**Interactive humanoid robot on wheels for children**

**Who and why**
- Children from nine who want a first robot that drives, gestures and answers to a phone.
- The phone's own camera and microphone do the recognising. The robot only has to follow commands by Bluetooth.

**Size and movement**
- 250 to 350 mm tall. With the arms hanging, at most 280 mm wide and 210 mm deep.
- At most 1 kg with batteries.
- Drives at 0.25 m/s or more on hard indoor floors and turns on the spot. Stays standing when switched off.
- Each arm swings under power from 40° back to 120° forward, and turns 80° outward.
- Carries 20 g in each hand at full reach, in gestures of a few seconds.
- Elbows bend at least 65°. Elbows and hands keep their pose under that load.
- The eyes light up.

**Power**
- 6 V from household cells that the family can replace. One hour of play from a set.
- The battery cover opens only with a tool, and its screws stay with the robot.
- A cell put in backwards does no harm.

**Safety and service**
- Toy safety to EN 71-1 and EN IEC 62115.
- Survives a 67 N backward push on the front of the head.
- Stops by itself if the radio link drops, or if a wheel or arm is held.
- A worn arm drive can be changed without soldering.
- Used in dry rooms.

**Business**
- 60,000 a year.
- Shop price about €80, so the factory cost may be €24 at most.
- Processes and suppliers are open.

# The design

**What the brief really loads**

Three demands shape this robot: it stands with the power off, it lifts 20 g at the end of a straight arm, and it takes 67 N on the head. The €24 limit rules out most expensive answers to them.

Two wheels that balance would look livelier, but they need a gyro and wheel encoders, and the robot falls when switched off. I use two driven wheels and a trailing 16 mm ball castor. Three points always touch the floor, and a ball doesn't kick round in reverse as a swivelling wheel does. The ball runs 121 mm behind the axle and the torso stands 78 mm behind it, so both ends carry weight. With both arms forward, the payloads pull 40 g × 76 mm ahead of the axle, and the four cells alone answer with 92 g × 74 mm behind it. The price is a support triangle only 66 mm wide under the torso (186 × 43/121).

**Driving**

The wheels are 77 mm across. A toy gearmotor of 1:120 turns them at 80 rpm without load, which is π × 77 × 80/60 = 322 mm/s. The common 1:48 version would run 2.5 times as fast, too quick for a living room. At the rated 0.05 N·m the two wheels push with 2 × 0.05/0.0385 = 2.6 N, a quarter of the weight at the 1 kg limit. Each rim's hub runs in a bore in the base's wall, with 0.13 mm play a side, so the wheel isn't carried by the gearbox shaft alone. TPE tyres are stretched onto ABS rims. There are no encoders: moves are timed, which serves the cost aim but lets the robot drift off course.

**Two servos in each shoulder, none in the elbow**

One servo could only swing an arm. Two, one above the other, give the swing and the outward turn. A third at the elbow would add some 19 g at 55 mm, another 0.01 N·m on the shoulder, besides its price. So elbows and wrists are posed by hand.

The lift servo needs 0.020 × 9.81 × 0.154 = 0.030 N·m for the payload, plus about 0.038 for a 54 g arm centred 72 mm out. That is 0.068 N·m, against 0.18 at stall and 0.06 rated. It suits gestures, not long holding. Larger servos would remove the doubt, at more cost and weight.

A 9 g servo's output turns in plain plastic, so I don't hang an arm on it. An acetal horn sits on the spline. Its 12.6 mm skirt runs in the housing's flange, and its 14 mm square head keys into the next link. The same square joins the lower housing to the torso, so one cradle shape works low on one side and high on the other. Four housings need only two cradles and two lids, each a mirrored pair.

At each elbow a screw squeezes an 8 × 2 mm O-ring into a 1.7 mm gap, 15%. I expect it to slip at 0.07 N·m. The payload and an assumed 35 g forearm, centred 55 mm out, need 0.04. The elbow should therefore hold its pose, yet between its stops it gives way to a push at the hand before the servo's gears are forced. Lugs stop it between straight and 77° bent.

**The push on the head**

Just below the eyes, the force acts 22 mm above the neck's root: 67 × 22 = 1.5 N·m. A plain plate would be weak here, so the neck is a 24 mm wide channel, 2.4 mm thick with four ribs 6.5 mm deep. With I about 625 mm⁴, the rib tips see 1,454 × 5.9/625 = 14 MPa, roughly a third of what ABS bears. At the top of the flat face the lever is 38 mm and the stress about 24 MPa. Ribs 5 mm deep would see about 35 MPa there, which leaves little in hand. The collar's top step reaches back round the ribs. The ribs run on under the chest's hollow.

At the feet, each leg gets 67 × 210/2 = 7 N·m. Tipping about the heel, 44 mm behind the front screw, that pulls at most 160 N. Hence 2.9 mm screws there, with 9.8 mm in the leg, where most of the robot has 2.2 mm ones.

**Shells**

At 60,000 a year, moulds pay for themselves, and injection-moulded ABS gives stiff, coloured shells without painting. Limbs, head and torso are half shells parted at their seams, with walls of 1.4 to 1.5 mm and 1.5° draft. Where a shell is deep, one half's screw wells reach across the seam, so the bosses opposite stay short. Dark trim snaps over many of the screws. Polycarbonate is kept for the visor, chest lens and eye diffuser, acetal for the horns. The hoses behind the legs are polypropylene.

**Cells and current**

Four C cells would take about 105 mm of the base's length and weigh far more; AAA cells have less than half the capacity. Four AA cells lie across the base, behind the axle and mostly behind the motors. Stamped, nickel-plated plates join them, with a coil spring at each minus end. A lug before each plate stops a reversed cell's flat end 0.5 mm short of contact. The door has two tabs and two M2.5 screws held by retaining washers.

All six motors stalled would draw 4 × 0.65 + 2 × 0.8 = 4.2 A. About 0.8 Ω in new cells, contacts and fuse limits that to 6.4/(1.43 + 0.8) = 2.9 A, against the 3 A of plug and switch. With 4% in hand on an estimated resistance, that isn't shown: the resistance has to be measured, or plug and switch go up a size. A resettable fuse sits at the plus contact, with 3 mm of air above the bay's roof because it gets hot when tripped. The firmware starts the motors in turn and holds the current under 1.2 A. One held arm draws only 0.65 A and one held wheel 0.8 A, both under that cap and easily lost in the sum when several motors run. The main board therefore has a shunt for each motor as well, and the firmware stops everything when one motor's current stays over its own limit for a second or the link drops. On tired cells that give 4.4 V, a held arm still draws 0.65 × 4.4/6 = 0.48 A and a held wheel 0.59 A. Lifting the payload takes about 0.068/0.18 × 0.65 = 0.25 A, and a wheel at rated torque 0.8/3 = 0.27 A, so there is room for a limit between. The limits are set from currents measured on new and on tired cells.

The main board stands in the torso, close to the arms. Servo leads plug into sockets in its flanks. Battery and motor leads climb inside the legs, and the eyes' leads pass behind the neck. Battery, motors and lamps each have their own plug series, so a lead can't enter a socket where it would do harm.

**Building and mending it**

The torso closes round its board and shoulder mounts. The legs are screwed to the hips, and the base top to the feet from below. The chassis is wired as a unit, closed from underneath and plugged in through a hatch under the tread plate. Wheels, head and arms follow. To change a lift servo, one prises off the shoulder disc, opens the arm, undoes the horn screw, unlatches the lid and pulls the plug. The swivel servo can follow once the upper housing is off.

**Check against the brief**

- Size: met, at 308 mm tall, 250 wide over the hands and 183 deep.
- Mass: met on an estimate of 720 g. A heavier tally of the shells gives 820 g, still inside 1 kg. To be weighed.
- Speed: 0.32 m/s unloaded on 6 V, but missed on tired cells: 0.322 × 4.4/6 = 0.236 against 0.25. It needs a faster gear ratio or a cut-off at a higher voltage. To be tested on the floor and on tired cells.
- Turning on the spot and standing switched off: met on level floors. Sideways tipping is to be tested.
- Arm travel: met, 45° back, 135° forward, 90° outward. Turned inward, a hanging hand meets the thigh at about 33°.
- 20 g at full reach: met on torque, at 38% of stall. It is 13% over the running rating, so heating is to be tested.
- Elbow bend: met, 77°. Holding friction at elbow and wrist is to be tested.
- Eyes: met by an LED behind each; the boards are drawn without their components.
- 6 V household cells, captive cover screws, reversed cell: met.
- One hour of play: to be tested, once the mean current is worked out against the cells' capacity.
- Head push: the neck passes on paper, up to the top of the flat face. The hips don't yet: 67 × 109/2 = 3.7 N·m would twist a 3 × 14 mm tab alone at about 100 MPa, beyond ABS. Either the thighs' seat round the waist is shown to carry it, or the tabs grow. To be tested, as are feet, hips and chest.
- Automatic stop: each motor's own limit can tell a held arm or wheel on paper. To be tested on new and on tired cells, as is a lost radio link.
- EN 71-1 and EN IEC 62115: to be tested.
- Arm drive without soldering: met. The wheel motors are soldered.
- Dry rooms: met; nothing is sealed.
- Cost: not costed; parts, moulding and assembly must be priced against the €24 before release. Toy motors, hand-posed elbows, shared housings and no encoders serve it.

One weakness stays open: the shoulders have no slip clutch, so a forced arm drives its servo backwards. Each servo there needs a clutch between its horn and the next link, unless the buyer, who has still to be asked, agrees to go without.

design.py (build123d, millimetres) builds the pieces and their assembly, and ends with product, the parts list, where each made piece names the folder of its shop programs. Part 1 of 4:

FILE: design.py
"""A humanoid toy robot on two driven wheels, with two servos in each shoulder."""
import math
from functools import cache, reduce
from itertools import accumulate

from build123d import *

# Each moulding is drawn with its pull along z, a half shell with its parting on z = 0. Outlines are (u, v) in that plane.

WALL, PLAIN_WALL, THIN_WALL, DRAFT, RIB, RIB_DRAFT = 1.5, 1.4, 1.3, 1.5, 1.0, 0.6  # the plain wall is for shells with no sunk trim
SHUT = 4  # lean of the faces along which the halves of a mould shut on each other
COVE, ROOT = 0.7, 0.4  # radii of the inside corners between walls, and at the roots of ribs and bosses
FIT = 0.1  # play a side where mouldings nest
RECESS, RECESS_GAP = 0.5, 0.8  # under trim: depth, and the gap round it
HOOK_W, HOOK_T, HOOK_L, BARB, BARB_RAMP = 3.6, 1.25, 7, 0.65, 0.45  # the hooks of trim, each placed by (u, v, the way it faces)
COMB_GROOVE, COMB_DEPTH = 0.45, 0.3  # honeycomb relief
SCREW_D, PILOT_D, CLEAR_D, BOSS_D = 2.2, 1.8, 2.5, 4.4  # thread-forming screws
WELL_D, WELL_WALL, WELL_SEAT, SPIGOT = 5.0, 1.2, 3.0, 1.0  # the wells in which their heads sit
SHORT, LONG = 6.5, 9.5  # their lengths
LEAD_IN = 0.5  # chamfer on pegs and sockets
GATE_ROOM = 0.5  # depth of the flat or notch that leaves room for a gate's vestige in a fit
# Where a shell is deep, the other half's screw wells stand this far across the seam, so that its bosses are short and cored to the wall
BASE_JOINT, LEG_JOINT, TORSO_JOINT, HEAD_JOINT = 8, -9, 24, 7

# Skeleton
TYRE_R, TYRE_W, WHEEL_X = 38.5, 30.5, 93
LEG_X, KNEE_Y, KNEE_Z = 57.5, 22.5, 118
TORSO_Y, TORSO_Z = 78, 200
HEAD_Y, HEAD_Z = 66, 284
SWIVEL_X, SHOULDER_Z, LIFT_Z = 69, 240.3, 271.5
SWIVEL_RANGE, LIFT_RANGE = (-90, 90), (-45, 135)  # inward and forward are positive
ARM_X, FOREARM_X = 28, 32.5  # partings, outboard of the swivel axis: the arm passes the swivel housing's tail
ELBOW, ELBOW_BEND, ELBOW_R, ELBOW_RANGE = (3.5, -54.7), 42, 17.7, (-35, 42)
WRIST = 74.5

# Wheel, about its middle: z outboard
TREAD_RIBS, TREAD_R, TREAD_W, RIM_R, RIM_FACE, TYRE_LIP_R, TYRE_STRETCH = 48, 36.9, 19.5, 34.5, 12, 30.2, 0.5
TYRE_GROOVE = (1, 9.5, 1.4)  # two in the bore, under the tread: from z, to z, depth
DISH_R, DISH_Z, CAP_R, CAP_HOOK, WHEEL_TURN = 26.8, 14.6, 12.3, 6.8, 82.5
HUB_D, HUB_END, AXLE_END, RIM_WALL, RIM_BEAD, CAP_CATCH = 8.6, -25, -17.5, 1.1, 0.45, -5

# Base, about the axle: u across
BASE_PLAN = [(0, 8), (30, 6), (55, 3), (67, 7), (70, 22), (70, 60), (70, 100), (69.5, 122), (64, 134), (48, 138), (24, 138.5), (0, 138.5)]
DECK_PLAN = [(0, 24), (28, 23), (50, 21), (59, 23), (62, 32), (62, 60), (62, 98), (61, 114), (56, 123), (44, 126), (22, 126.5), (0, 126.5)]
FLOOR_PLAN = [(0, 36), (26, 35), (44, 34), (54, 36), (58, 44), (59, 64), (59, 98), (58, 116), (53, 128), (42, 133), (22, 134), (0, 134)]
DECK_Z, DECK_SLOPE, PAD_RISE, FLOOR_Z = 28, -0.085, 3, -26.5
PAD_BASE = [(52, -8), (64, -5), (68, 10), (68.3, 50), (68.3, 95), (66.5, 116), (56, 122), (42, 116), (34, 92), (33, 50), (34, 12), (39, -4)]
PAD_TOP = [(52, 9), (62.5, 10), (66.5, 18), (66.8, 50), (66.8, 94), (64.5, 111), (56, 116), (45, 111), (37, 91), (35.5, 50), (36.5, 19), (41, 11)]
# barrels across the front: from u, to u, the chamfer at each end, then (v of the axis, radius) above and below the seam
DRUMS = [(-7.5, 7.5, 2, 2, (4, 17.5), (4, 17.5)), (-25, 25, 1, 1, (4, 15.2), (4, 15.2)), (15, 29, 2.5, 1, (3.5, 18.5), (3.5, 18.5)),
         (18, 45, 3.5, 1, (-1.2, 25.8), (0.8, 27.8)), (37, 70.6, 1.6, 4, (0, 28.4), (0, 28.4)), (60, 80.5, 1, 1, (0, 21.5), (0, 21.5))]
PLATFORM_V, PLATFORM_R, PLATFORM_Z = 37, 21, 27.2
TAIL_LUG, TAIL_DISH = (60, 134, 10), (6, 0.4)  # u, v, radius; the dish in its outer end: radius, depth
BASE_SCREWS = [(s * u, v) for s in (1, -1) for u, v in ((29, 3), (46, 119))]
GRILLE_X, GRILLE_HALF, GRILLE_R, GRILLE_FLOOR, GRILLE_SLOT, GRILLE_HOOK, LOUVRE_PITCH = 52.5, (10, 21), 34.6, 29.8, (4.7, 5.9), 2.7, 3.3
GRILLE_BARB, GRILLE_CATCH = 0.8, 24.3
TREAD_PLATE, TREAD_HOOKS, PLINTH_Z = (19, 72, 114, 2.7), [(16.2, 93, 0), (-16.2, 93, 180)], 23.8  # half width, from v, to v, thickness
GEARBOX_X, GEARBOX_HALF, GEARBOX_BACK, MOTOR_D, MOTOR_HALF, MOTOR_BACK, MOTOR_TAGS = 57, (9.4, 11.2), 26, 22.2, 8.5, 53.8, (6.5, 4)  # a TT toy gearmotor
AXLE_D, AXLE_FLATS, GEARBOX_HOLES = 5.4, 3.7, (20.5, 8.75)  # its output shaft and its two cross holes
CELL_D, CELL_L, CELL_PITCH, CELL_Z, BAY_V, BAY_HALF, BAY_ROOF = 14.3, 50.3, 15, -17.3, 74, (29, 30.4), -9.9  # four AA cells
DOOR_U, DOOR_HALF, DOOR_T, DOOR_RIB = (-35, 39.5), 33, 1.5, (26, 1.3, 3.2)  # its ribs: half length, thickness, height
DOOR_HOLD, DOOR_TAB, DOOR_SCREW_U, DOOR_SCREW = 20, (10, 2), 34.5, (2.5, 10)  # tabs and screws lie DOOR_HOLD from its middle; a tab's width and reach
DOOR_NUT, DOOR_WASHER, SCREW_DROP = (5, 2), (5.5, 0.5), 3.5  # ISO 4032 M2.5; the washer that keeps a screw in the door, and how far that lets it drop
NUT_POST_D, NUT_POST_BORE, NUT_PLAY = 5.8, 4, 0.3  # the hollow posts of the top that keep the door's nuts in their pockets, and the play under them
CONTACT_T, CONTACT_H, CONTACT_HALF, DIMPLE = 0.4, 14.6, 6.3, (2, 1.2)  # a dimple's top and height
SPRING_D, SPRING_WIRE, SPRING_COILS, SPRING_FREE = 5.4, 0.5, 3, 9.5  # at each minus end: 5 to 7 N on IEC R6 cells of 49.2 to 50.5
GUARD = (8, 3.6, 1, 2.1)  # the lug before each contact: width, depth, its two faces from the wall. A pip passes under it, a cell's flat end stops 0.5 short
TANG, TANG_BARB = (2.6, 4), 0.4  # of a contact: width, length
FUSE, FUSE_LEG, FUSE_PITCH = (10.2, 3, 15.7), 4, 5.1  # a radial resettable fuse
FUSE_BENT, FUSE_GAP = 3.6, 3  # the bent end of its first leg, and the air under its body, which is hot when tripped
CASTOR_V, BALL_D, CASTOR_D, CASTOR_H, CASTOR_HOLES, CASTOR_FLANGE = 121, 16, 20, (5, 19.5), 13.5, 1.5  # a bought ball castor
BASE_BOARD, BASE_BOARD_V, BASE_BOARD_Z, BASE_BOARD_HOLES = (13, 14.5), 91, -2, [(-9, -9), (9, 9)]  # half sizes; it stands under the tread plate
BASE_SOCKETS, WIRE_PITCH = {"battery": (-9, 8.5), "left motor": (0, 8.5), "right motor": (9, -8.5)}, 4.8  # v of each socket, u of the pads of its two wires
SWITCH_AT, SWITCH_HOLES, SWITCH_H, SWITCH_TRAVEL, SWITCH_PLATE, SWITCH_TAG = (48.5, 78), 7.5, 6.5, 3, 0.4, (3, 8)

# Leg, about the knee: u to the rear, v up, z outboard
KNEE_R, KNEE_END_R, KNEE_IN, KNEE_BAND, KNEE_OUT, KNEE_CAP_R, KNEE_RECESS = 17, 12.3, -24.2, -11.5, 11.8, 10.2, 1.4
THIGH = [(-1, 9), (1, 19), (7, 33), (16, 46), (26, 54.5), (41, 59.3), (58, 60), (70, 54), (75.5, 41), (72, 24.5), (58, 10), (41, 3), (24, -1), (9, -4), (1, 0)]
THIGH_INNER = [(3, 11), (5.5, 18), (11, 28), (19, 37), (27, 43), (35, 45.5), (43, 45.5), (48, 43), (50, 39), (47, 33), (39, 26), (29, 18.5), (19, 11.5), (11, 6), (6, 6)]
THIGH_INSERT = [(11.5, 17), (13, 24), (18.5, 31), (26.5, 39), (35, 46), (44, 51.5), (55, 53), (64, 48.5), (68.5, 38.5), (65.5, 26.5), (54, 15), (40, 9.3), (28, 7.6), (19.5, 8.5), (14, 11.5)]
THIGH_DEPTH, THIGH_SLOPE, THIGH_PLATEAU = -15.5, -0.38, 9.5
SHIN = [(2, -6), (-0.5, -16), (-1, -28), (1.5, -43), (5.5, -60), (15, -72), (32, -76), (50, -72), (56, -60), (49.5, -39), (38, -22), (23, -7), (11, -2)]
SHIN_INSERT = [(13.5, -27), (11, -33), (10.6, -41), (12.3, -47), (19, -48.6), (30, -49.6), (39, -50.4), (44, -48.5), (43, -43), (38.5, -35.5), (31.5, -28.5), (24.5, -24.5), (18.5, -24)]
SHIN_INNER, SHIN_OUTER, SHIN_PLATEAU = -19.5, 9, 11.5
THIGH_HOOKS, THIGH_PEG, THIGH_SCREW, SHIN_HOOKS, KNEE_HOOK = [(12.9, 17, 180)], (58, 24), (61, 42), [(12.8, -39, 180), (41.6, -46, 0)], 8.6
LEG_SCREWS = [(30, 25), (49, 35), (22, -33)]
FOOT_SCREWS, FOOT_SCREW_Z, FOOT_SCREW, FOOT_WAY, FOOT_SPIGOT = (11, 40), -10.5, (2.9, 13), (26, -3.5), (5.4, 1.3)
HIP_TAB, HIP_SCREW, HIP_WAY = (1.5, 7, 21.5), (26, -36.5), 6.2  # half thickness, half height, reach; in the torso
HIP_BOLT, HIP_WELL_D, HIP_BOSS_D, HIP_STEP = (2.9, 19), 6.4, 5.6, 8  # the screw through the tab, its well, its boss
HOSE_FOOT, HOSE_LEAN, HOSE_L, HOSE_R, HOSE_PITCH = 82.5, 21.5, 72, 7.3, 6.2
HOSE_BORE, HOSE_PEG, HOSE_HEAD, HOSE_SPIGOT = 9.8, 4.2, 6.4, 12  # its head is trapped between the halves of the thigh

# Torso, about its middle: u across, v up
WAIST = [(0, -53.6), (12, -53.5), (23, -52.6), (32, -48), (36.8, -37.5), (38.3, -22), (38.6, 0), (38.3, 20), (33, 32), (16, 35), (0, 35)]
WAIST_FACE = [(0, -45), (9, -44.6), (17.5, -43), (25.5, -39), (30, -31), (32.5, -19), (33, 0), (32.5, 17), (28, 26), (14, 29), (0, 29)]
CHEST = [(0, -1), (22, -1.5), (37, -1.8), (44.5, 2), (47, 12), (48.6, 32), (49, 47), (46, 57.5), (40, 62), (32, 63), (17, 61), (0, 60)]
CHEST_FACE = [(0, 17), (18, 16.5), (30, 15), (38, 15.5), (42, 20), (43.5, 28), (42.5, 35), (38.5, 39.5), (33, 41.5), (27, 42), (14, 42), (0, 42)]
WAIST_DEPTH, CHEST_DEPTH, WAIST_BACK, CHEST_BACK = 34, 43, -21, -24
CHEST_PLATE = [(0, 4.8), (12, 5.4), (24, 7.6), (35, 12), (41.3, 19), (41.3, 28), (37, 36), (28, 40), (14, 41.3), (0, 41.5)]
SHIELD = [(0, -48.3), (12, -46.6), (23, -40), (30, -28), (33, -10), (33.3, 8), (28, 18), (14, 20), (0, 20)]
PLATE_Z, SHIELD_Z = 49, 39.5
CHEST_INSERT = [(14.5, 35), (21.5, 35.2), (29, 33), (34, 27.8), (36, 21.7), (32.5, 17.1), (23, 13.7), (15, 12.3), (12.6, 14.8), (14.6, 22.3), (14, 28.5), (12.7, 32.8)]
BELLY_INSERT = [(17.8, 0.3), (22.5, 1.3), (27, 0.8), (28.3, -2.5), (28.2, -7), (26.5, -18), (23.2, -28), (19, -35.4), (14.2, -36.8), (10.3, -33.6), (9.2, -28.6), (13.8, -23), (17.2, -15), (17.5, -7.5), (16.2, -2.4)]
BELLY_STUDS = [(22.6, -5), (15.8, -29.8)]
CHEST_HOOKS, BELLY_HOOKS = [(16.4, 23, 180), (33.6, 22.5, 0)], [(22.6, -0.6, 90), (15.6, -35, -90)]
LENS_V, LENS_R, BEZEL_R, BELLY_V, BELLY_R, LED_D = 25.3, 6.4, 10.3, -10.6, 12.9, 5
LAMP_STEM_R, BEZEL_HOOK, BELLY_HOOK, CHEST_LED_Z, BELLY_LED_Z = 4.3, 9.3, 12, -7.5, 0.5
SCOOP_V, SCOOP_HALF, SCOOP_R = 50.8, 31, 6
SHOULDER_R, SHOULDER_V = 16.5, SHOULDER_Z - TORSO_Z
TORSO_SCREWS, BULKHEAD_U = [(38.5, 50), (-38.5, 50)], 44
PORTS, PORT_HALF, PORT_L = [(41.5, -9), (47.6, 10.5)], (5, 2), 9  # u of the mouth and v; half height and thickness; length
PORT_PITCH, PLUG_PROUD, WIRE_D = 2.54, 2.5, 1.1  # three-way servo plugs
NECK_HALF, NECK_T, NECK_TOP, NECK_RIB, NECK_SCREW = 12, 2.4, 73, 6.5, -15.3
NECK_WELL, NECK_ROOT, NECK_BOLT, NECK_STEP = 4.3, 8, 16, 6.5  # half the channel of the screw's well; the ribs' depth under the scoop; the screw's length, and its clear hole
COLLAR, COLLAR_Y, COLLAR_H, COLLAR_STEP = (26, 13.4), 64.2, 7.2, 2.8
BOARD_T, BOARD_HOLES = 1.0, [(s * 28, v) for s in (1, -1) for v in (-23, 35)]
BOARD = [(32.5, -28), (32.5, -15.5), (35.8, -15.5), (35.8, 5.5), (42, 5.5), (42, 17), (35, 17), (35, 41)]  # right half
BOARD_SOCKETS = {"battery": (17, -23), "left motor": (5.5, -23), "right motor": (-17, -23), "belly lamp": (-5.5, -23), "chest lamp": (-21, 27), "eyes": (21, 27)}
# The lamps' leads lie in a loop before the board, so that they are plugged in while the torso's front is still off
LAMP_LOOPS = {"chest lamp": [(-2, 20, 26), (-9, -8, 26), (-12, -15, 20), (-15, -8, 14), (-20, 22, 15)], "belly lamp": [(1, -6, 25), (7, 17, 26), (8, 24, 20), (6, 17, 14), (-5, -18, 15)]}
# JST sockets of two ways: length, width, height, wall; half a pin; pitch; height when plugged
JST = {"XH": ((7.4, 5.8, 7, 0.8), 0.32, 2.5, 9.8), "PH": ((5.9, 4.5, 6, 0.5), 0.25, 2, 8), "ZH": ((4.5, 3.5, 4.5, 0.45), 0.25, 1.5, 5.6)}
# Supply, motors and lamps have a series each, so that no lead goes into a socket where it could do harm
SERIES = {"battery": "XH", "left motor": "PH", "right motor": "PH", "belly lamp": "ZH", "chest lamp": "ZH", "eyes": "ZH"}

# Head, about its middle: u across, v up
HEAD = [(0, -23), (13, -22.8), (23.6, -20.3), (28.8, -11.5), (30, 0), (28.5, 10.5), (23, 18.3), (12.5, 22.2), (0, 23)]
FACE = [(0, -10), (4.2, -9.8), (7.6, -8.8), (9.5, -6), (10, -2.5), (9.3, 1), (7.3, 3.2), (4, 4.2), (0, 4.4)]
HEAD_FRONT, HEAD_BACK, CREST_HALF, CREST_V, CREST = 28.5, -22.5, 12, 14.3, 0.9
VISOR = [(0, -8.2), (2.6, -9.4), (6, -12), (12, -13.4), (17.8, -12.2), (22, -8.6), (23.5, -2.5), (21, 4.2), (14.5, 8), (7, 9.1), (0, 9.3)]
EYE, EYE_SIZE, VISOR_SINK, VISOR_RIM = (11.7, -2.5), (6.3, 3.9), 0.5, (0.8, 0.35)  # the sunk rim round the window: width, depth
VISOR_SCREWS, VISOR_SEAT, VISOR_EAR = [(10, 13), (-10, 13)], 15, 1.5
HEAD_SCREW, EYE_SOCKET = (0, 16), (0, -1)
EAR_V, EAR_R, EAR_FACE, EAR_DISC_R = -1, 12.8, 33, 8.8

# Micro servo and its housing, about the middle of the bracket: u along the output, v toward the servo's tail, z toward the lid
SERVO_HALF, SERVO_V, SERVO_U, SERVO_EARS, SERVO_EAR_U = 5.9, (-5.9, 16.6), (-13.9, 8.8), (-10.7, 21.5), (2, 4.5)  # SG90: from its base 15.9 to the ears, 22.7 to the top, 26.7 to the gear cover
SERVO_TOP, SPLINE_D, SPLINE_TEETH, SPLINE_TOP, SPLINE_TAP, HORN_SCREW, GEAR_DOME = 12.8, 4.8, 20, 16, 5.5, (2, 8), (6, 5.5)
CASE_U, CASE_V, CASE_Z, CASE_WALL = (-18.3, 13), (-10.9, 21.4), (-8.3, 8.8), 1.5
FLANGE_U, FLANGE_R, BRACKET_U, BRACKET_HALF, BRACKET_Z = (12, 14.5), 14.3, (-11, 11), 8.4, -16.4
CASE_LUGS, LEAD_U = [(-21, -4.5, 6.4, 6), (-21, 14.5, 6.4, 6), (9, -12.6, 5, 3.8)], -15.4  # u, v, diameter, depth
LID_PEG, LID_GRIP = 2.5, 0.08  # the holes in the lugs
LATCH_U, LATCH_WINDOW, LATCH_T, LATCH_Z, LATCH_BARB = (-10.3, 0.7), (-8.3, -1.3), 1.3, (2.4, 4.2), 0.55
HORN_HALF, HORN_TOP, HORN_SKIRT_D, SOCKET_DEPTH = 7, 18.3, 12.6, 3.5
SHOULDER_FACE = SWIVEL_X + BRACKET_Z

# Upper arm, about the lift axis: u to the rear, v up, z outboard
SHOULDER = [(0, 17.8), (12, 14.5), (21, 5), (24.5, -8), (24, -20), (18, -27), (4, -28), (-11, -29.5), (-18.5, -27), (-21.3, -19), (-21.3, -8), (-19, 3.5), (-11.5, 14)]
ARM_DOME = [(0, 16.3), (11.2, 13.2), (19.8, 4.3), (23.1, -8), (22.4, -19), (16.5, -26.5), (5, -29), (-6, -27), (-14, -22.5), (-18.6, -15.5), (-19.6, -6.5), (-17.5, 3), (-10.6, 12.7)]
UPPER_ARM = [(3, -6), (16, -11), (22, -21), (20.5, -33), (16, -45), (4, -52), (-7, -48), (-11.5, -39), (-15.5, -28), (-17, -17), (-11, -8)]
ARM_DISC, ARM_DISC_R, ARM_DOME_Z, ARM_BAND_Z, ARM_STUB_Z, ARM_STUB_SLOPE, ARM_INNER = (1.5, -9.2), 11.3, 25.5, 13, 23.4, 0.12, -3.6
ARM_HUB_R, HUB_FACE, TONGUE_Z = 16.2, HORN_TOP - SOCKET_DEPTH - ARM_X, 6.4
ARM_SCREWS, ARM_DISC_HOOK, LIP = [(-4, -11.2), (7, -11.2)], 9.5, (1.2, 1.8)
PIVOT_D, STOP_R, STOP_ANGLE, STOP_WALL = 8, (7.6, 15.5), 28, 1.2  # the elbow's stem and its two stop lugs

# Forearm, about the elbow: u toward the hand, v to its underside, z outboard
FOREARM = [(9, 0), (12, -10), (22, -16.3), (38, -17.8), (55, -15.3), (65.5, -9.5), (68.5, 0), (65.5, 10), (56, 16), (40, 19.3), (25, 18.8), (13, 12)]
FOREARM_INSERT = [(23.5, 0.5), (24.8, -4.5), (29.5, -8), (38, -8.8), (47, -8.2), (53, -5.6), (55.6, -0.5), (54, 5), (48.5, 8.6), (39, 10.4), (30, 10), (25, 6)]
FOREARM_OUTER, FOREARM_INNER, FOREARM_SLOPE, CUFF_R, CUFF_END = 16.5, -11.5, 0.06, 8.2, 72
CHEEK_Z, CHEEK_T, COVER_Z, COVER_TOP = ARM_X - FOREARM_X - 0.3, 4.3, ARM_X + TONGUE_Z - FOREARM_X, 15.3
CHEEK_RIM = 3  # height of the cheek's drum, by which the forearm hangs on it
CHEEK_RIB_V, CHEEK_RIB_FOOT = 7.4, 3.5  # two ribs in the cheek tie its ring to the forearm
FOREARM_SCREWS, FOREARM_HOOKS = [(31, 1), (47, 1)], [(39, -7, -90), (39, 8.6, 90)]
CUFF_SCREW, CREASES = (53, 9), [(35, -6), (21, 1), (38, 12)]  # on the inner face of the left forearm only
STEM_D, STEM_L, STEM_FLANGE = 8, 12, (66.8, 68.8, 11.6)
# Rings of 50 Shore A, squeezed 15 %, press with 12 N: elbows and wrists slip at 0.07 Nm, before the servos' gears are forced
O_RING, O_RING_GAP, COVER_GAP, THRUST_R = 2, 1.7, 0.2, 6  # the elbow cover's rim stands clear, and it bears on ribs next to its stem

# Hand, about the wrist: u toward the fingers, z toward the back of the hand
HAND_BACK = [(1.4, -20), (0.5, 0), (0.8, 12.5, 3), (15, 21, 14), (31, 24, 12), (42, 17, 14), (49, 3), (49.5, -20)]
PALM = [(-4, -12.6), (11.8, -11.6), (13.6, -2), (16.3, 11), (31, 12.6), (39.3, 3.6), (53, 5)]
HAND_HALF, HAND_WALL, FINGER_PITCH = 15, 1.5, 7.3
PALM_HOLLOW = [(16.7, 12.8), (29.3, 14.2)]  # the liner's floor, between its two lips
LINER_PEGS, PEG_D, LINER_SEAT, HEEL_SEAT = [(23, 6), (23, -6)], 3, 16, -10.4


# ---------------------------------------------------------------- outlines and lofts

def both(half):
    """A whole outline from its right half, given from the middle to the middle."""
    return [*half[1:], *((-u, v) for u, v in half[-2:0:-1]), half[0]]


def flipped(points):
    return [(-u, v) for u, v in points]


def knots(points):
    return [0, *accumulate(math.dist(a, b) ** 0.75 for a, b in zip(points, [*points[1:], points[0]]))]


def slopes(points, spacing):
    """The tangents of the closed spline through points."""
    spline = Edge.make_spline([Vector(*p) for p in points], periodic=True, parameters=spacing).geom_adaptor()
    return [Vector(spline.DN(t, 1)) for t in spacing]


def loop(points, spacing):
    """The closed spline through points, in two edges."""
    ring, ways, middle = [Vector(*p) for p in (*points, points[0])], slopes(points, spacing), len(points) // 2
    return Wire([Edge.make_spline(ring[a:b + 1], [ways[a], ways[b]], parameters=spacing[a:b + 1], scale=False) for a, b in ((0, middle), (middle, len(points)))])


def inset(points, by):
    """The smooth outline through points, moved inward."""
    way = math.copysign(1, sum(a[0] * b[1] - b[0] * a[1] for a, b in zip(points, [*points[1:], points[0]])))
    return [(u - way * by * t.Y / t.length, v + way * by * t.X / t.length) for (u, v), t in zip(points, slopes(points, knots(points)))]


def toward_circle(points, centre, radius):
    """A circle with one point for each of the outline's."""
    return [tuple(c + (a - c) * radius / math.dist(p, centre) for a, c in zip(p, centre)) for p in points]


def patch(points, z=0.0):
    return Face(loop([(u, v, z) for u, v in points], knots(points)))


def tapered(points, *levels):
    """Straight flanks through the outline at each (z, inset)."""
    return Solid.make_loft([loop([(u, v, z) for u, v in inset(points, by)], knots(points)) for z, by in levels], ruled=True)


def mound(base, top, z0, z1, wall=0.0, full=2.0, slope=(0, 0)):
    """A drafted body that rounds over from the outline base at z0 to a flat top at z1. full: 2 is elliptical, more is squarer.
    slope tilts the top along u and v. With wall: the room inside, open at the bottom."""
    way, spacing = math.copysign(1, z1 - z0), knots(base)
    start, end = z0 - way * 0.5 * (wall > 0), z1 - way * wall * math.hypot(1, *slope)
    lean = math.tan(math.radians(DRAFT)) * abs(z1 - z0)
    foot, head, crown = inset(base, wall), inset(base, wall + lean), inset(top, wall * 0.45)
    pull = (2 ** (-1 / full) - 0.5) / 0.375
    rows = []
    for to_head, to_crown, rise in ((0, 0, 0), (pull, 0, pull * 0.95), (pull, 1 - pull, 0.985), (0, 1, 1)):
        plan = [[f * (1 - to_head - to_crown) + h * to_head + c * to_crown for f, h, c in zip(*ends)] for ends in zip(foot, head, crown)]
        ring = [Vector(u, v, start + rise * (end - start + slope[0] * u + slope[1] * v)) for u, v in (*plan, plan[0])]
        ways = slopes(ring[:-1], spacing)
        rows.append([[a, a + p * ((t1 - t0) / 3), b - q * ((t1 - t0) / 3), b] for a, b, p, q, t0, t1 in zip(ring, ring[1:], ways, ways[1:], spacing, spacing[1:])])
    caps = [Face(Wire([Edge.make_bezier(*span) for span in row])) for row in (rows[0], rows[-1])]
    return Solid(Shell([*caps, *(Face.make_bezier_surface(list(net)) for net in zip(*rows))]))


def rounded(corners):
    """A flat face through (u, v) or (u, v, radius) corners."""
    face = Face(Wire.make_polygon([c[:2] for c in corners]))
    for u, v, radius in (c for c in corners if len(c) > 2 and c[2]):
        face = face.fillet_2d(radius, [face.vertices().sort_by_distance((u, v, 0))[0]])
    return face


def turned(profile, at=(0, 0, 0), along=(0, 0, 1)):
    """A solid of revolution from (radius, height) corners."""
    return Plane(at, z_dir=along).location * Solid.revolve(Plane.XZ * rounded(profile), 360, Axis.Z)


def pin(at, d, z0, z1, draft=0.0):
    """Round, d across at z0; a positive draft narrows it toward z1."""
    return turned([(0, z0), (d / 2, z0), (d / 2 - math.tan(math.radians(draft)) * abs(z1 - z0), z1), (0, z1)], (*at, 0))


def slab(u0, u1, v0, v1, z0, z1, draft=0.0, radius=0.0):
    """A block with these sides at z0; a positive draft narrows it toward z1."""
    def frame(z, by):
        corners = [(u0 + by, v0 + by), (u1 - by, v0 + by), (u1 - by, v1 - by), (u0 + by, v1 - by)]
        return Pos(0, 0, z) * rounded([(*c, radius) if radius else c for c in corners]).outer_wire()
    (u0, u1), (v0, v1) = sorted((u0, u1)), sorted((v0, v1))
    if not draft:
        return Solid.extrude(Face(frame(z0, 0)), (0, 0, z1 - z0))
    return Solid.make_loft([frame(z0, 0), frame(z1, math.tan(math.radians(draft)) * abs(z1 - z0))], ruled=True)


def side_prism(corners, plane, start, end):
    """A profile drawn on plane, extruded between two offsets."""
    return Solid.extrude(plane.offset(start) * rounded(corners), plane.z_dir * (end - start))


def half_space(way, level=0.0):
    return slab(-300, 300, -300, 300, level, level + way * 150)


def united(bodies):
    return reduce(lambda whole, body: whole.fuse(body), bodies)


def blended(whole, body, radius, mode=Mode.ADD):
    """A body added to whole or taken from it, with a radius along the edges where the two meet."""
    shape = whole.fuse(body) if mode == Mode.ADD else whole.cut(body)
    return shape.fillet(radius, new_edges(whole, body, combined=shape)) if radius else shape


def eased(body, radius, axis=Axis.Z, end=-1):
    """With a radius round one of its end faces."""
    return body.fillet(radius, body.faces().sort_by(axis)[end].edges()) if radius else body


def across(profile, at=(0, 0, 0), way=1):
    """A solid of revolution about an axis along u."""
    return Plane(at, (0, 1, 0), (way, 0, 0)).location * turned(profile)


def on(at, z, way=1):
    """A piece at a point of an outline, with its own z along way; a screw's head is on that side."""
    return Pos(*at, z) * Rot(0, 0 if way > 0 else 180, 0)


def rod(d, start, end):
    line = Vector(end) - Vector(start)
    return Solid.make_cylinder(d / 2, line.length, Plane(start, z_dir=line))


def polar(radius, angle):
    return radius * math.cos(math.radians(angle)), radius * math.sin(math.radians(angle))


def stroke(points, width, z0, z1):
    """A band of even width along a run of straight lines."""
    return [Pos(*a) * Rot(0, 0, math.degrees(math.atan2(b[1] - a[1], b[0] - a[0]))) * slab(-width * 0.3, math.dist(a, b) + width * 0.3, -width / 2, width / 2, z0, z1) for a, b in zip(points, points[1:])]


def sector(r0, r1, a0, a1, z0, z1):
    return Rot(0, 0, a0) * Solid.revolve(Plane.XZ * rounded([(r0, z0), (r1, z0), (r1, z1), (r0, z1)]), a1 - a0, Axis.Z)


# ---------------------------------------------------------------- features that many mouldings share

def cut(*tools):
    add(list(tools), mode=Mode.SUBTRACT)


def cut_rooted(*tools, radius=ROOT):
    """Takes ribs and bosses out of a shell's room, each with a radius at its root."""
    cut(*tools)
    fillet(edges(Select.NEW), radius)


def rib(u0, u1, v0, v1, tip, way):
    """Drawn at its tip; it thickens toward the wall that it stands on."""
    return slab(u0, u1, v0, v1, tip, tip + way * 45, -RIB_DRAFT)


def boss(at, way, tip=0.0, d=BOSS_D):
    return pin(at, d, tip, tip + way * 50, -RIB_DRAFT)


def pilot(at, way, tip, depth, d=SCREW_D, clear=0.0):
    """For a thread-forming screw, with a lead-in. The screw passes freely through the first part, clear, of a long one."""
    lean, r = math.tan(math.radians(RIB_DRAFT)), d / SCREW_D * PILOT_D / 2
    mouth = d / 2 + (clear > 0) * FIT + clear * lean
    step = [(d / 2 + FIT, tip + way * clear)] if clear else []
    return turned([(0, tip - way), (mouth, tip - way), (mouth, tip), *step, (r, tip + way * (clear + 0.4)), (r - (depth - clear) * lean, tip + way * depth), (0, tip + way * depth)], (*at, 0))


def cored(room, at, way, tip, **sizes):
    """A pilot that runs down to the wall, so that no solid post stands behind the outer face."""
    wall = max(way * crossing.Z for crossing, _ in room.find_intersection_points(Axis((*at, 0), (0, 0, way))))
    return pilot(at, way, tip, wall - way * tip, **sizes)


def spigot(at, way, tip=0.0):
    """The end of a boss, which enters the other half's well and locates it."""
    r = BOSS_D / 2
    return turned([(0, way), (r, way), (r, -way * (SPIGOT - 0.3)), (r - 0.3, -way * SPIGOT), (0, -way * SPIGOT)], (*at, tip))


def well(at, way, tip=0.0, d=WELL_D):
    return boss(at, way, tip, d + 2 * WELL_WALL)


def well_end(at, way, tip):
    """The part of a well that stands across the seam."""
    return pin(at, WELL_D + 2 * WELL_WALL, tip, way, -RIB_DRAFT)


def well_bore(at, way, tip=0.0, locates=True, d=WELL_D, clear=CLEAR_D):
    seat = tip + way * WELL_SEAT
    mouth = [(BOSS_D / 2 + 0.1, tip - way), (BOSS_D / 2 + 0.1, tip + way * SPIGOT), (clear / 2, tip + way * SPIGOT)] if locates else [(clear / 2, tip - way)]
    return turned([(0, tip - way), *mouth, (clear / 2, seat), (d / 2, seat), (d / 2 + 50 * math.tan(math.radians(RIB_DRAFT)), seat + way * 50), (0, seat + way * 50)], (*at, 0))


def square_peg(foot, end):
    """Keys into a link's socket; its end is chamfered."""
    lean, edge = math.tan(math.radians(RIB_DRAFT)) * (end - foot), end - LEAD_IN
    def square(half, z):
        return Pos(0, 0, z) * rounded([(a * half, b * half, 1) for a, b in ((-1, -1), (1, -1), (1, 1), (-1, 1))]).outer_wire()
    return Solid.make_loft([square(HORN_HALF, foot), square(HORN_HALF - lean, edge), square(HORN_HALF - lean - LEAD_IN, end)], ruled=True)


def gate_flat(r, high):
    """On a rim that stands on the parting, facing along u."""
    return slab(r - GATE_ROOM, r + 1, -r, r, 0, high, -DRAFT)


def hook_pair(reach, at=(0, 0)):
    """On opposite sides of a round cap."""
    return [(at[0], at[1] + s * reach, s * 90) for s in (1, -1)]


def at_hooks(places, body, seat=0.0):
    return [Pos(u, v, seat) * Rot(0, 0, turn) * body for u, v, turn in places]


def hooks(places, root=0.5, prised=False):
    """They hang from z = 0. A barb is square, or on trim that is prised off to reach what it covers, ramped to let go."""
    (inner, outer), tip = (0, BARB_RAMP) if prised else (0.15, 0.15), -HOOK_L - 2.2
    arm = side_prism([(0, root), (0, -HOOK_L - inner), (BARB, -HOOK_L - outer), (BARB, -HOOK_L - BARB_RAMP - 0.3), (-0.1, tip), (0.2 - HOOK_T, tip), (-HOOK_T, root)], Plane.XZ, -HOOK_W, HOOK_W)
    return at_hooks(places, arm & slab(-3, 3, -HOOK_W / 2, HOOK_W / 2, root + 0.1, tip - 1, RIB_DRAFT))


def hook_way(grow, top, draft):
    half = HOOK_W / 2 + 2 * FIT + grow
    return slab(-HOOK_T - BARB - grow, 2 * FIT + grow, -half, half, -HOOK_L - (grow == 0) / 2, top, draft)


def hook_sleeves(places, seat):
    """Behind the wall on which the trim lies; the barbs catch on their ends."""
    return at_hooks(places, hook_way(1.2, 0.5, -RIB_DRAFT), seat)


def hook_windows(places, seat):
    return at_hooks(places, hook_way(0, 1, RIB_DRAFT), seat)


def stop_box(radii, angles, tip, root):
    """The walls round a sector, drawn at their tips."""
    def ring(z, by):
        arcs = []
        for r in (radii[0] + by, radii[1] - by):
            lost = math.degrees(math.asin(by / r))
            arcs.append([(*polar(r, a), z) for a in (angles[0] + lost, sum(angles) / 2, angles[1] - lost)])
        inner, outer = arcs
        return Wire([Edge.make_three_point_arc(*outer), Edge.make_line(outer[2], inner[2]), Edge.make_three_point_arc(*inner[::-1]), Edge.make_line(inner[0], outer[0])])
    lean = abs(root - tip) * math.tan(math.radians(RIB_DRAFT))
    return Solid.make_loft([ring(tip, 0), ring(root, -lean)], ruled=True) - Solid.make_loft([ring(tip, STOP_WALL), ring(root, STOP_WALL + lean)], ruled=True)


def recess(outline, face):
    return tapered(outline, (face - RECESS, 0.3 - RECESS_GAP), (face + 0.6, -0.3 - RECESS_GAP))


def honeycomb(outline, pitch, z0, z1, turn=0):
    """The grooves between hexagons, inside outline."""
    field = patch(outline, z0)
    box, cells = field.bounding_box(), []
    reach = int(max(box.size.X, box.size.Y) / pitch / 1.5) + 2
    for row in range(-reach, reach + 1):
        for column in range(-reach, reach + 1):
            at = box.center() + Vector((column + row % 2 / 2 + 0.1) * pitch, (row + 0.15) * pitch * math.sqrt(3) / 2).rotate(Axis.Z, turn)
            if abs(at.X - box.center().X) < box.size.X / 2 + pitch * 0.6 and abs(at.Y - box.center().Y) < box.size.Y / 2 + pitch * 0.6:
                cells.append(Face(Wire.make_polygon([at + Vector(polar((pitch - COMB_GROOVE) / math.sqrt(3), 30 + turn + 60 * k)) for k in range(6)])))
    return Solid.extrude(field.cut(*cells).faces().sort_by(SortBy.AREA)[-1], (0, 0, z1 - z0))


def crown(at, top, radius):
    """All that lies under a shallow dome."""
    edge = 45
    arc = Edge.make_three_point_arc((0, top), (edge / 2, top - radius + math.sqrt(radius ** 2 - edge ** 2 / 4)), (edge, low := top - radius + math.sqrt(radius ** 2 - edge ** 2)))
    return Pos(*at) * Solid.revolve(Plane.XZ * Face(Wire([arc, *Wire.make_polygon([(edge, low), (edge, -25), (0, -25), (0, top)], close=False).edges()])), 360, Axis.Z)


def reflected(shape, plane=Plane.XY):
    with BuildPart() as part:
        add(mirror(shape, plane, mode=Mode.PRIVATE))
    return part.part


# ---------------------------------------------------------------- skins: each gives the outer body, or with wall the room inside

def own_side(bodies, way, wall):
    return united(bodies) & half_space(way, -way * 0.4 * (wall > 0))


def deck(v, rise=0.0):
    return DECK_Z + rise + DECK_SLOPE * v


def drum(u0, u1, chamfer_0, chamfer_1, v, r, wall):
    cone, u0, u1, r = r * math.tan(math.radians(DRAFT)), u0 + wall, u1 - wall, r - wall
    a, b = max(chamfer_0 - 0.6 * wall, 0.3), max(chamfer_1 - 0.6 * wall, 0.3)
    ra, rb = min(wall, 1.5 * a), min(wall, 1.5 * b)
    return across([(0, u0), (r - a, u0 + cone, ra), (r, u0 + cone + a, ra), (r, u1 - cone - b, rb), (r - b, u1 - cone, rb), (0, u1)], (0, v, 0))


@cache
def base_skin(way, wall=0.0):
    """way: 1 above the seam, -1 below."""
    cove = 0 if wall else COVE
    if way > 0:
        bodies = [mound(both(BASE_PLAN), both(DECK_PLAN), 0, DECK_Z, wall, 3, (0, DECK_SLOPE))]
        for side in (list, flipped):
            bodies[0] = blended(bodies[0], mound(side(PAD_BASE), side(PAD_TOP), 0, DECK_Z + PAD_RISE, wall, 3, (0, DECK_SLOPE)), cove)
        r, top = PLATFORM_R - wall, PLATFORM_Z - wall
        bodies += [turned([(0, 8), (r + 2.2, 8), (r + 1.8, top - 3, wall), (r, top - 1, wall), (r - 4, top - 1, cove), (r - 5, top, wall), (0, top)], (0, PLATFORM_V, 0))]
        half, v0, v1, _ = TREAD_PLATE
        plinth = eased(slab(wall - half - 1, half + 1 - wall, v0 - 1 + wall, v1 + 1 - wall, PLINTH_Z - wall, 10, -12, 4 - wall), wall / 2)
        bodies[0] = blended(bodies[0], plinth, cove)
    else:
        bodies = [mound(both(BASE_PLAN), both(FLOOR_PLAN), 0, FLOOR_Z, wall, 3)]
    drums = [drum(u0, u1, a, b, *(above if way > 0 else below), wall) for u0, u1, a, b, above, below in DRUMS]
    lobe = [*drums[2:4], blended(drums[4], drums[5], cove)]
    bodies += [*drums[:2], *lobe, *(body.mirror(Plane.YZ) for body in lobe)]
    u, v, r = TAIL_LUG
    skin = own_side([*bodies, *(drum(s * u - 8, s * u + 8, 1.5, 1.5, v, r, wall) for s in (1, -1))], way, wall)
    if wall:
        return skin
    (v0, v1), (z0, z1) = ((6, 12), (20, 25)) if way > 0 else ((14, 20), (-25, -22))  # where the big drums run into the deck, or into the floor
    return skin.fillet(COVE, new_edges(*bodies, combined=skin).filter_by(lambda edge: v0 < edge.center().Y < v1 and z0 < edge.center().Z < z1))


@cache
def waist_skin(way, wall=0.0):
    return mound(both(WAIST), both(WAIST_FACE), 0, WAIST_DEPTH if way > 0 else WAIST_BACK, wall, 3 if way > 0 else 2.3)


def scoop(wall, way, draft=DRAFT):
    """The hollow between the shoulders in which the collar stands."""
    def section(z):
        grow = wall + way * z * math.tan(math.radians(draft))
        half, floor, r = SCOOP_HALF + grow * 0.75, SCOOP_V - grow, SCOOP_R + wall
        return Pos(0, 0, z) * rounded([(-half, floor, r), (half, floor, r), (half + 8, floor + 28), (-half - 8, floor + 28)]).outer_wire()
    return Solid.make_loft([section(-way), section(way * 55)], ruled=True)

def side_boss(r, u0, u1, v, wall, edge=1.0):
    """A round boss across the parting, with a flat end at u1."""
    r, end, cone = r - wall, abs(u1) - wall, 0.2 if wall else 0.3
    return across([(0, u0), (r + 0.8, u0 + 0.5), (r, end - edge - cone, wall), (r - edge, end - cone, wall), (0, end)], (0, v, 0), math.copysign(1, u1))


@cache
def torso_skin(way, wall=0.0):
    """way: 1 in front of the seam, -1 behind."""
    chest = mound(both(CHEST), both(CHEST_FACE), 0, CHEST_DEPTH if way > 0 else CHEST_BACK, wall, 2.3)
    bodies = [blended(chest, scoop(wall, way), wall / 2, Mode.SUBTRACT) if way > 0 else chest, waist_skin(way, wall), *(side_boss(SHOULDER_R, 38, s * SHOULDER_FACE, SHOULDER_V, wall) for s in (1, -1))]
    if way > 0:
        bodies += [mound(both(CHEST_PLATE), inset(both(CHEST_PLATE), 3.2), 29, PLATE_Z, wall, 3.2), mound(both(SHIELD), inset(both(SHIELD), 2.4), 22, SHIELD_Z, wall, 4)]
    return own_side(bodies, way, wall)


@cache
def skull(way, wall=0.0):
    return mound(both(HEAD), both(FACE), 0, HEAD_FRONT if way > 0 else HEAD_BACK, wall, 2.6)


@cache
def head_skin(way, wall=0.0):
    bodies = [skull(way, wall), *(side_boss(EAR_R, 22, s * EAR_FACE, EAR_V, wall, 1.2) for s in (1, -1))]
    if not wall:
        bodies.append(skull(way, -CREST) & slab(-CREST_HALF, CREST_HALF, CREST_V, 40, 0, way * 30, 3, 3))
    return own_side(bodies, way, wall)


def sole(u):
    """Where the shin stands on the base."""
    return TYRE_R + deck(u + KNEE_Y, PAD_RISE) - KNEE_Z


def under_sole(lift=0.0, draft=0.0):
    corners = [(-40, sole(-40) + lift), (140, sole(140) + lift), (140, -120), (-40, -120)]
    way = Vector(0, math.tan(math.radians(draft)), 1)
    return Solid.extrude(Pos(way * -80) * rounded(corners), way * 120)


HIP_U = TORSO_Y - KNEE_Y
HIP_V = TORSO_Z - KNEE_Z + HIP_SCREW[1]


@cache
def leg_skin(way, wall=0.0):
    """way: 1 the outer half of the left leg, -1 its inner half."""
    low, r, end_r = -way * 0.5 * (wall > 0), KNEE_R - wall, KNEE_END_R - wall * 0.8
    if way > 0:
        end = KNEE_OUT - wall * 2
        bodies = [mound(THIGH, inset(THIGH_INSERT, -4.3), 0, THIGH_PLATEAU - 2.5, wall, 1.8), turned([(0, low), (r - 0.5, low), (end_r, end), (0, end)]),
                  mound(SHIN, inset(SHIN, 3.5), 0, SHIN_OUTER, wall, 2.2), tapered(THIGH_INSERT, (1.5, wall - 4.4), (THIGH_PLATEAU - wall, wall * 0.8 - 2)),
                  tapered(SHIN_INSERT, (1.5, wall - 5), (SHIN_PLATEAU - wall, wall * 0.8 - 2))]
        return united(bodies) - under_sole(0.02 + wall, 0.7)
    end, band = KNEE_IN + wall * 2, KNEE_BAND + wall * 0.3
    knee = turned([(0, low), (r, low), (r - 0.2, band), (r - 0.8, band - 0.4), (end_r, end, wall / 2), (0, end)])
    hips = Plane((HIP_U, TORSO_Z - KNEE_Z, -LEG_X), (0, 0, 1), (-1, 0, 0)).location * united([waist_skin(w, -0.25 - wall) for w in (1, -1)])
    thigh = blended(mound(THIGH, THIGH_INNER, 0, THIGH_DEPTH, wall, 1.8, (THIGH_SLOPE, 0)), hips, wall / 2, Mode.SUBTRACT)
    shin = blended(mound(SHIN, inset(SHIN, 1.8), 0, SHIN_INNER, wall, 5), under_sole(wall, -0.7 * (wall > 0)), wall / 2, Mode.SUBTRACT)
    return united([thigh, knee, shin])


def elbow_room(at, z0, z1, wall=0.0, draft=DRAFT):
    """What a limb leaves free round the elbow."""
    return pin(at, 2 * (ELBOW_R + 0.5 + wall), z0, z1, -draft)


@cache
def upper_arm_skin(way, wall=0.0):
    """way: 1 the outer half of the left upper arm, -1 its inner half."""
    low = -way * 0.5 * (wall > 0)
    if way > 0:
        dome = mound(ARM_DOME, toward_circle(ARM_DOME, ARM_DISC, ARM_DISC_R + 2), 7, ARM_DOME_Z, wall, 1.5)
        stub = blended(mound(UPPER_ARM, toward_circle(UPPER_ARM, (3, -33), 8), 0, ARM_STUB_Z, wall, 2.3, (0, ARM_STUB_SLOPE)), elbow_room(ELBOW, TONGUE_Z - wall - 0.3, 30, wall), wall / 2, Mode.SUBTRACT)
        return united([mound(SHOULDER, inset(SHOULDER, 4), 0, ARM_BAND_Z, wall, 3), dome, stub, eased(pin(ELBOW, 2 * (ELBOW_R - wall), low, TONGUE_Z - wall, DRAFT), wall / 2)])
    r, face = ARM_HUB_R - wall, HUB_FACE + wall
    hub = turned([(0, low), (r + 0.2, low), (r - 1, face + 0.8), (r - 1.8, face), (0, face)])
    plates = [tapered(o, (low, wall), (ARM_INNER + 1.2 + wall * 0.6, wall + 0.15), (ARM_INNER + wall, wall * 0.6 + 1.2)) for o in (SHOULDER, UPPER_ARM)]
    return united([*plates, hub]) - elbow_room(ELBOW, 1, -8, wall)


def forearm_band(way, wall):
    """The raised band along the forearm's seam."""
    return [] if wall else [tapered(FOREARM, (0, 0), (way * 3, 0.1), (way * 4.6, 1.8))]


@cache
def forearm_skin(way, wall=0.0):
    """way: 1 the outer half of the left forearm, -1 its inner half."""
    r, end = CUFF_R - wall, CUFF_END - wall
    cuff = across([(0, 52), (r - 1.2, 52.3), (r, 64), (r, end - 1.6 + wall / 2), (r - 1.4 + wall / 2, end - 0.1), (0, end)]) & half_space(way, -way * 0.5 * (wall > 0))
    if way > 0:
        return united([mound(inset(FOREARM, 0.7), inset(FOREARM_INSERT, -2.6), 0, FOREARM_OUTER, wall, 2.2), *forearm_band(1, wall), cuff]) - elbow_room((0, 0), -1, 20, wall)
    shell = united([mound(inset(FOREARM, 0.7), inset(FOREARM, 3.5), 0, FOREARM_INNER, wall, 3.4, (FOREARM_SLOPE, 0)), *forearm_band(-1, wall), cuff])
    if wall:
        return blended(shell, elbow_room((0, 0), 1, -14, wall), wall / 2, Mode.SUBTRACT)
    cheek = turned([(0, CHEEK_Z), (ELBOW_R, CHEEK_Z), (ELBOW_R - 0.1, CHEEK_Z - CHEEK_RIM), (12.6, CHEEK_Z - CHEEK_T), (0, CHEEK_Z - CHEEK_T)])
    return united([shell - elbow_room((0, 0), CHEEK_Z, 1, draft=SHUT) - pin((0, 0), 2 * ELBOW_R - 3.6, CHEEK_Z + 1, -14, -20), cheek])


def below_palm(lift=0.0):
    return side_prism([*((u, z + lift) for u, z in PALM), (PALM[-1][0] + 40, PALM[-1][1] + lift), (PALM[-1][0] + 40, -60), (-60, -60), (-60, PALM[0][1] + lift)], Plane.XZ, -60, 60)


def hand_sides(wall=0.0):
    return slab(-40, 60, wall - HAND_HALF - 0.3, HAND_HALF + 0.3 - wall, -16, 30, 1)


@cache
def hand_skin(wall=0.0):
    sides = hand_sides(wall)
    if wall:
        back = wall * 1.5  # the finger grooves lie in it
        inside = [(0.9 + wall, -20), (1.4 + wall, 11.4, wall), (15.8, 21.2 - back, 12), (30.7, 24 - back, 10), (42 - back * 0.8, 17 - back * 0.6, 12), (49 - back, 2.6), (49.5 - back, -20)]
        room = side_prism(inside, Plane.XZ, -20, 20) & sides
        flanks = room.faces().sort_by(Axis.Y)
        return room.fillet(wall * 0.4, (flanks[0].edges() + flanks[-1].edges()).filter_by(lambda e: e.center().Z > -15))
    edge = [(u + du, z + dz, *r) for (u, z, *r), (du, dz) in zip(HAND_BACK, [(1.4, 0), (1.4, 0), (1.4, -0.8), (0.4, -1.3), (-0.3, -1.4), (-1, -1), (-1.4, -0.3), (-1.4, 0)])]
    return Solid.make_loft([Plane.XZ.offset(v) * rounded(o).outer_wire() for v, o in ((-HAND_HALF - 0.5, edge), (1.5 - HAND_HALF, HAND_BACK), (HAND_HALF - 1.5, HAND_BACK), (HAND_HALF + 0.5, edge))], ruled=True) & sides


# ---------------------------------------------------------------- wheels

def double_flat(d, flats, z0, z1, draft=0.0):
    return pin((0, 0), d, z0, z1, draft) & slab(-flats / 2, flats / 2, -d, d, z0, z1, draft)


def make_tyre():
    half, bore = TYRE_W / 2, RIM_R - TYRE_STRETCH
    tooth = [Pos(0, 0, z) * rounded([(35, -w - 0.7), (top, -w), (top, w), (35, w + 0.7)]).outer_wire() for z, top, w in ((TREAD_W / 2 + 0.6, 36, 0.9), (TREAD_W / 2 - 0.5, TYRE_R - 0.25, 1.1), (0, TYRE_R - 0.02, 1.25))]
    with BuildPart() as tyre:
        add(turned([(bore, -half), (TREAD_R - 1.3, -half, 1.2), (TREAD_R - 0.3, -TREAD_W / 2), (TREAD_R, 0), (TREAD_R - 0.3, TREAD_W / 2), (TREAD_R - 1.6, half, 1.2),
                    (TYRE_LIP_R, half, 1), (TYRE_LIP_R - 0.2, RIM_FACE), (bore - 0.3, RIM_FACE)]))
        z0, z1, depth = TYRE_GROOVE
        cut(*(turned([(bore - 0.5, s * z0), (bore + depth, s * (z0 + depth)), (bore + depth, s * (z1 - depth)), (bore - 0.5, s * z1)]) for s in (1, -1)))
        with PolarLocations(0, TREAD_RIBS):
            add(Solid.make_loft([*tooth, *(w.mirror(Plane.XY) for w in tooth[1::-1])], ruled=True))
    return tyre.part


def hub(z):
    """The radius of the rim's drafted hub."""
    return HUB_D / 2 - 0.15 + (z - HUB_END) * math.tan(math.radians(RIB_DRAFT + 0.1))


DISC_SEAT = 3 - TYRE_W / 2  # the shoulder in the rim against which the wheel disc snaps


def make_rim():
    half, t, bore = TYRE_W / 2, RIM_WALL, RIM_R - RIM_WALL
    bead = [(bore, -half), (bore - RIM_BEAD, 0.6 - half), (bore - RIM_BEAD, 0.8 - half), (bore, 0.8 + RIM_BEAD - half)]
    with BuildPart() as rim:
        add(turned([(0, DISH_Z), (19, DISH_Z), (DISH_R - 3, DISH_Z - 1.6), (DISH_R - 0.3, DISH_Z - 1.6), (DISH_R, RIM_FACE, t / 2), (RIM_R - 0.3, RIM_FACE, t * 1.5), (RIM_R, -half),
                    *bead, (bore, DISC_SEAT), (bore - 0.3, DISC_SEAT), (bore - 0.55, RIM_FACE - t, t / 2), (DISH_R - t, RIM_FACE - t), (DISH_R - 3.3, DISH_Z - 1.6 - t),
                    (18.7, DISH_Z - t), (hub(DISH_Z - t), DISH_Z - t, t / 2), (hub(HUB_END + 0.4), HUB_END + 0.4), (hub(HUB_END) - 0.4, HUB_END), (0, HUB_END)]))
        with PolarLocations(0, 2):
            add([sector(21.5, DISH_R - 0.4, 55, 125, DISH_Z - 2, DISH_Z - 0.6), *(sector(r, r + 1.2, -25, 25, DISH_Z - 2, DISH_Z - 0.1 - (r - 21) / 6) for r in (21.6, 24.4))])
            add(side_prism([(3.9, 7.6), (bore, 7.6), (bore, RIM_FACE - 1), (DISH_R - 2, RIM_FACE - 0.2), (19, DISH_Z - 0.9), (3.9, DISH_Z - 0.9)], Plane.YZ, -2, 2) & rib(-RIB / 2, RIB / 2, 0, RIM_R, 7, 1))
            fillet(edges(Select.NEW), ROOT)
            add([slab(3.9, CAP_HOOK - 0.15, s * 0.6, s * 1.5, DISH_Z + CAP_CATCH + 0.15, DISH_Z - 0.5, -RIB_DRAFT) for s in (1, -1)])  # the cap's barbs catch on these
            cut(slab(CAP_HOOK - FIT, CAP_HOOK + 2.3, -2.5, 2.5, DISH_Z - 3, DISH_Z + 1))
        cut(pin((0, 0), WELL_D - 0.2, AXLE_END + 2, DISH_Z + 1, -RIB_DRAFT), pin((0, 0), CLEAR_D, AXLE_END - 1, 0))
        cut(double_flat(AXLE_D + FIT, AXLE_FLATS + FIT, AXLE_END, HUB_END - 1, -RIB_DRAFT))  # the gearmotor's shaft
        cut(double_flat(AXLE_D + FIT + 3 * LEAD_IN, AXLE_FLATS + FIT + 3 * LEAD_IN, HUB_END - 0.2, HUB_END + 1.2, 35))  # its lead-in
    return rim.part


DISC_DISH = 3.8 - TYRE_W / 2


def make_wheel_disc():
    face, skirt, t, back, bore = -TYRE_W / 2, RIM_R - RIM_WALL - RIM_BEAD - FIT, 1, DISC_SEAT - FIT, hub(DISC_DISH + 3) + FIT
    with BuildPart() as disc:
        add(turned([(skirt, face), (skirt, back - 0.9), (skirt - 0.15, back), (skirt - t, back), (skirt - t - 0.1, face + t, t / 2), (25.5, face + t, t / 2),
                    (23.5, DISC_DISH + t, t * 1.5), (bore + 1.3, DISC_DISH + t, t / 2), (bore + 1.2, DISC_DISH + 3), (bore, DISC_DISH + 3), (bore, DISC_DISH), (22.8, DISC_DISH, t / 2), (24.8, face)]))
        with PolarLocations(0, 3):  # lugs that snap behind the rim's bead
            add(turned([(skirt - 0.5, face + 1.2), (skirt + RIM_BEAD, face + 1.2), (skirt + RIM_BEAD, back - 0.9), (skirt + 0.3, back), (skirt - 0.5, back)]) & slab(0, RIM_R, -4, 4, face, 0))
    return disc.part


def hook_opening():
    return slab(5, CAP_HOOK, -2.6, 2.6, CAP_CATCH, 4, -RIB_DRAFT, 0.3)


def hook_relief():
    return slab(CAP_HOOK - 0.7, CAP_HOOK + 2.2, -2.5, 2.5, -1, 1.2, 1)


def cap_hook_sides():
    return slab(0, 12, -2, 2, 1.7, CAP_CATCH - 3.5, SHUT)


def make_hub_cap():
    catch, tip = CAP_CATCH, CAP_CATCH - 2.5
    with BuildPart() as cap:
        add(turned([(0, 0), (CAP_R, 0), (CAP_R - 0.2, 1.2), (8, 2.6, 12), (3.7, 2.9), (3.4, 1.3), (0, 1.3)]))
        with PolarLocations(0, 2):
            cut(hook_relief())
            add(side_prism([(CAP_HOOK - BARB, 1.6), (CAP_HOOK + 1.15, 1.6), (CAP_HOOK + 0.9, tip), (CAP_HOOK + 0.2, tip), (CAP_HOOK - BARB, catch - 0.5)], Plane.XZ, -3, 3) & cap_hook_sides())
            cut(hook_opening())
    return cap.part


# ---------------------------------------------------------------- base

def gearbox_cradles(way):
    """Ribs that nest a gearmotor on each side."""
    half, high, ribs = *GEARBOX_HALF, []
    for u in (GEARBOX_X, -GEARBOX_X):
        for v, wide in ((-4, half), (GEARBOX_BACK + 0.9, MOTOR_HALF)):
            ribs.append(rib(u - 12, u + 12, v - RIB / 2, v + RIB / 2, way * 5, way) - slab(u - wide - FIT, u + wide + FIT, v - 3, v + 3, way * (high + FIT / 2), 0, -1))
        ribs.append(rib(u + math.copysign(4.5, u) - RIB / 2, u + math.copysign(4.5, u) + RIB / 2, -32, -high - 0.15, way * 3, way))
    return ribs


def grille_catches(way):
    """Ribs behind each grille's notch, on whose ends its barbs catch.."""
    return [rib(u - 0.6, u + 0.6, -32, -GRILLE_CATCH - 0.15, way * (GRILLE_HOOK + FIT), way) for s in (1, -1) for u in (s * GRILLE_X - 2.5, s * GRILLE_X + 2.5)]


def base_notches():
    bore = HUB_D + 0.25
    return [*(rod(bore, (s * 76, 0, 0), (s * 82, 0, 0)) for s in (1, -1)),
            *(slab(s * GRILLE_X - 4.1, s * GRILLE_X + 4.1, -31, -24, -GRILLE_HOOK - FIT, GRILLE_HOOK + FIT) for s in (1, -1))]


def tail_dishes():
    (u, v, _), (r, depth) = TAIL_LUG, TAIL_DISH
    floor = u + 8 - depth
    return [across([(0, floor), (r - 0.4, floor + 0.12), (r, floor + depth), (r, floor + 3), (0, floor + 3.1)], (0, v, 0), s) for s in (1, -1)]


FEET = [(s * (LEG_X + FOOT_SCREW_Z), KNEE_Y + u) for s in (1, -1) for u in FOOT_SCREWS]
FOOT_SEAT = 3.2  # from the sole down to a foot screw's head


def foot_spigot(grow=0.0):
    """A cone under the sole, round each screw, that finds its seat in the deck."""
    d, high = FOOT_SPIGOT
    return pin((0, 0), d + 2 * grow, 0.5, -high - 2 * grow, 15)


def nut_post(at):
    """Hangs from the deck and backs a door nut against the screwdriver's push. The screw's tip enters its bore."""
    tip = NUT_Z + DOOR_NUT[1] + NUT_PLAY
    return boss(at, 1, tip, NUT_POST_D) - pin(at, NUT_POST_BORE, tip, tip + 50, RIB_DRAFT)
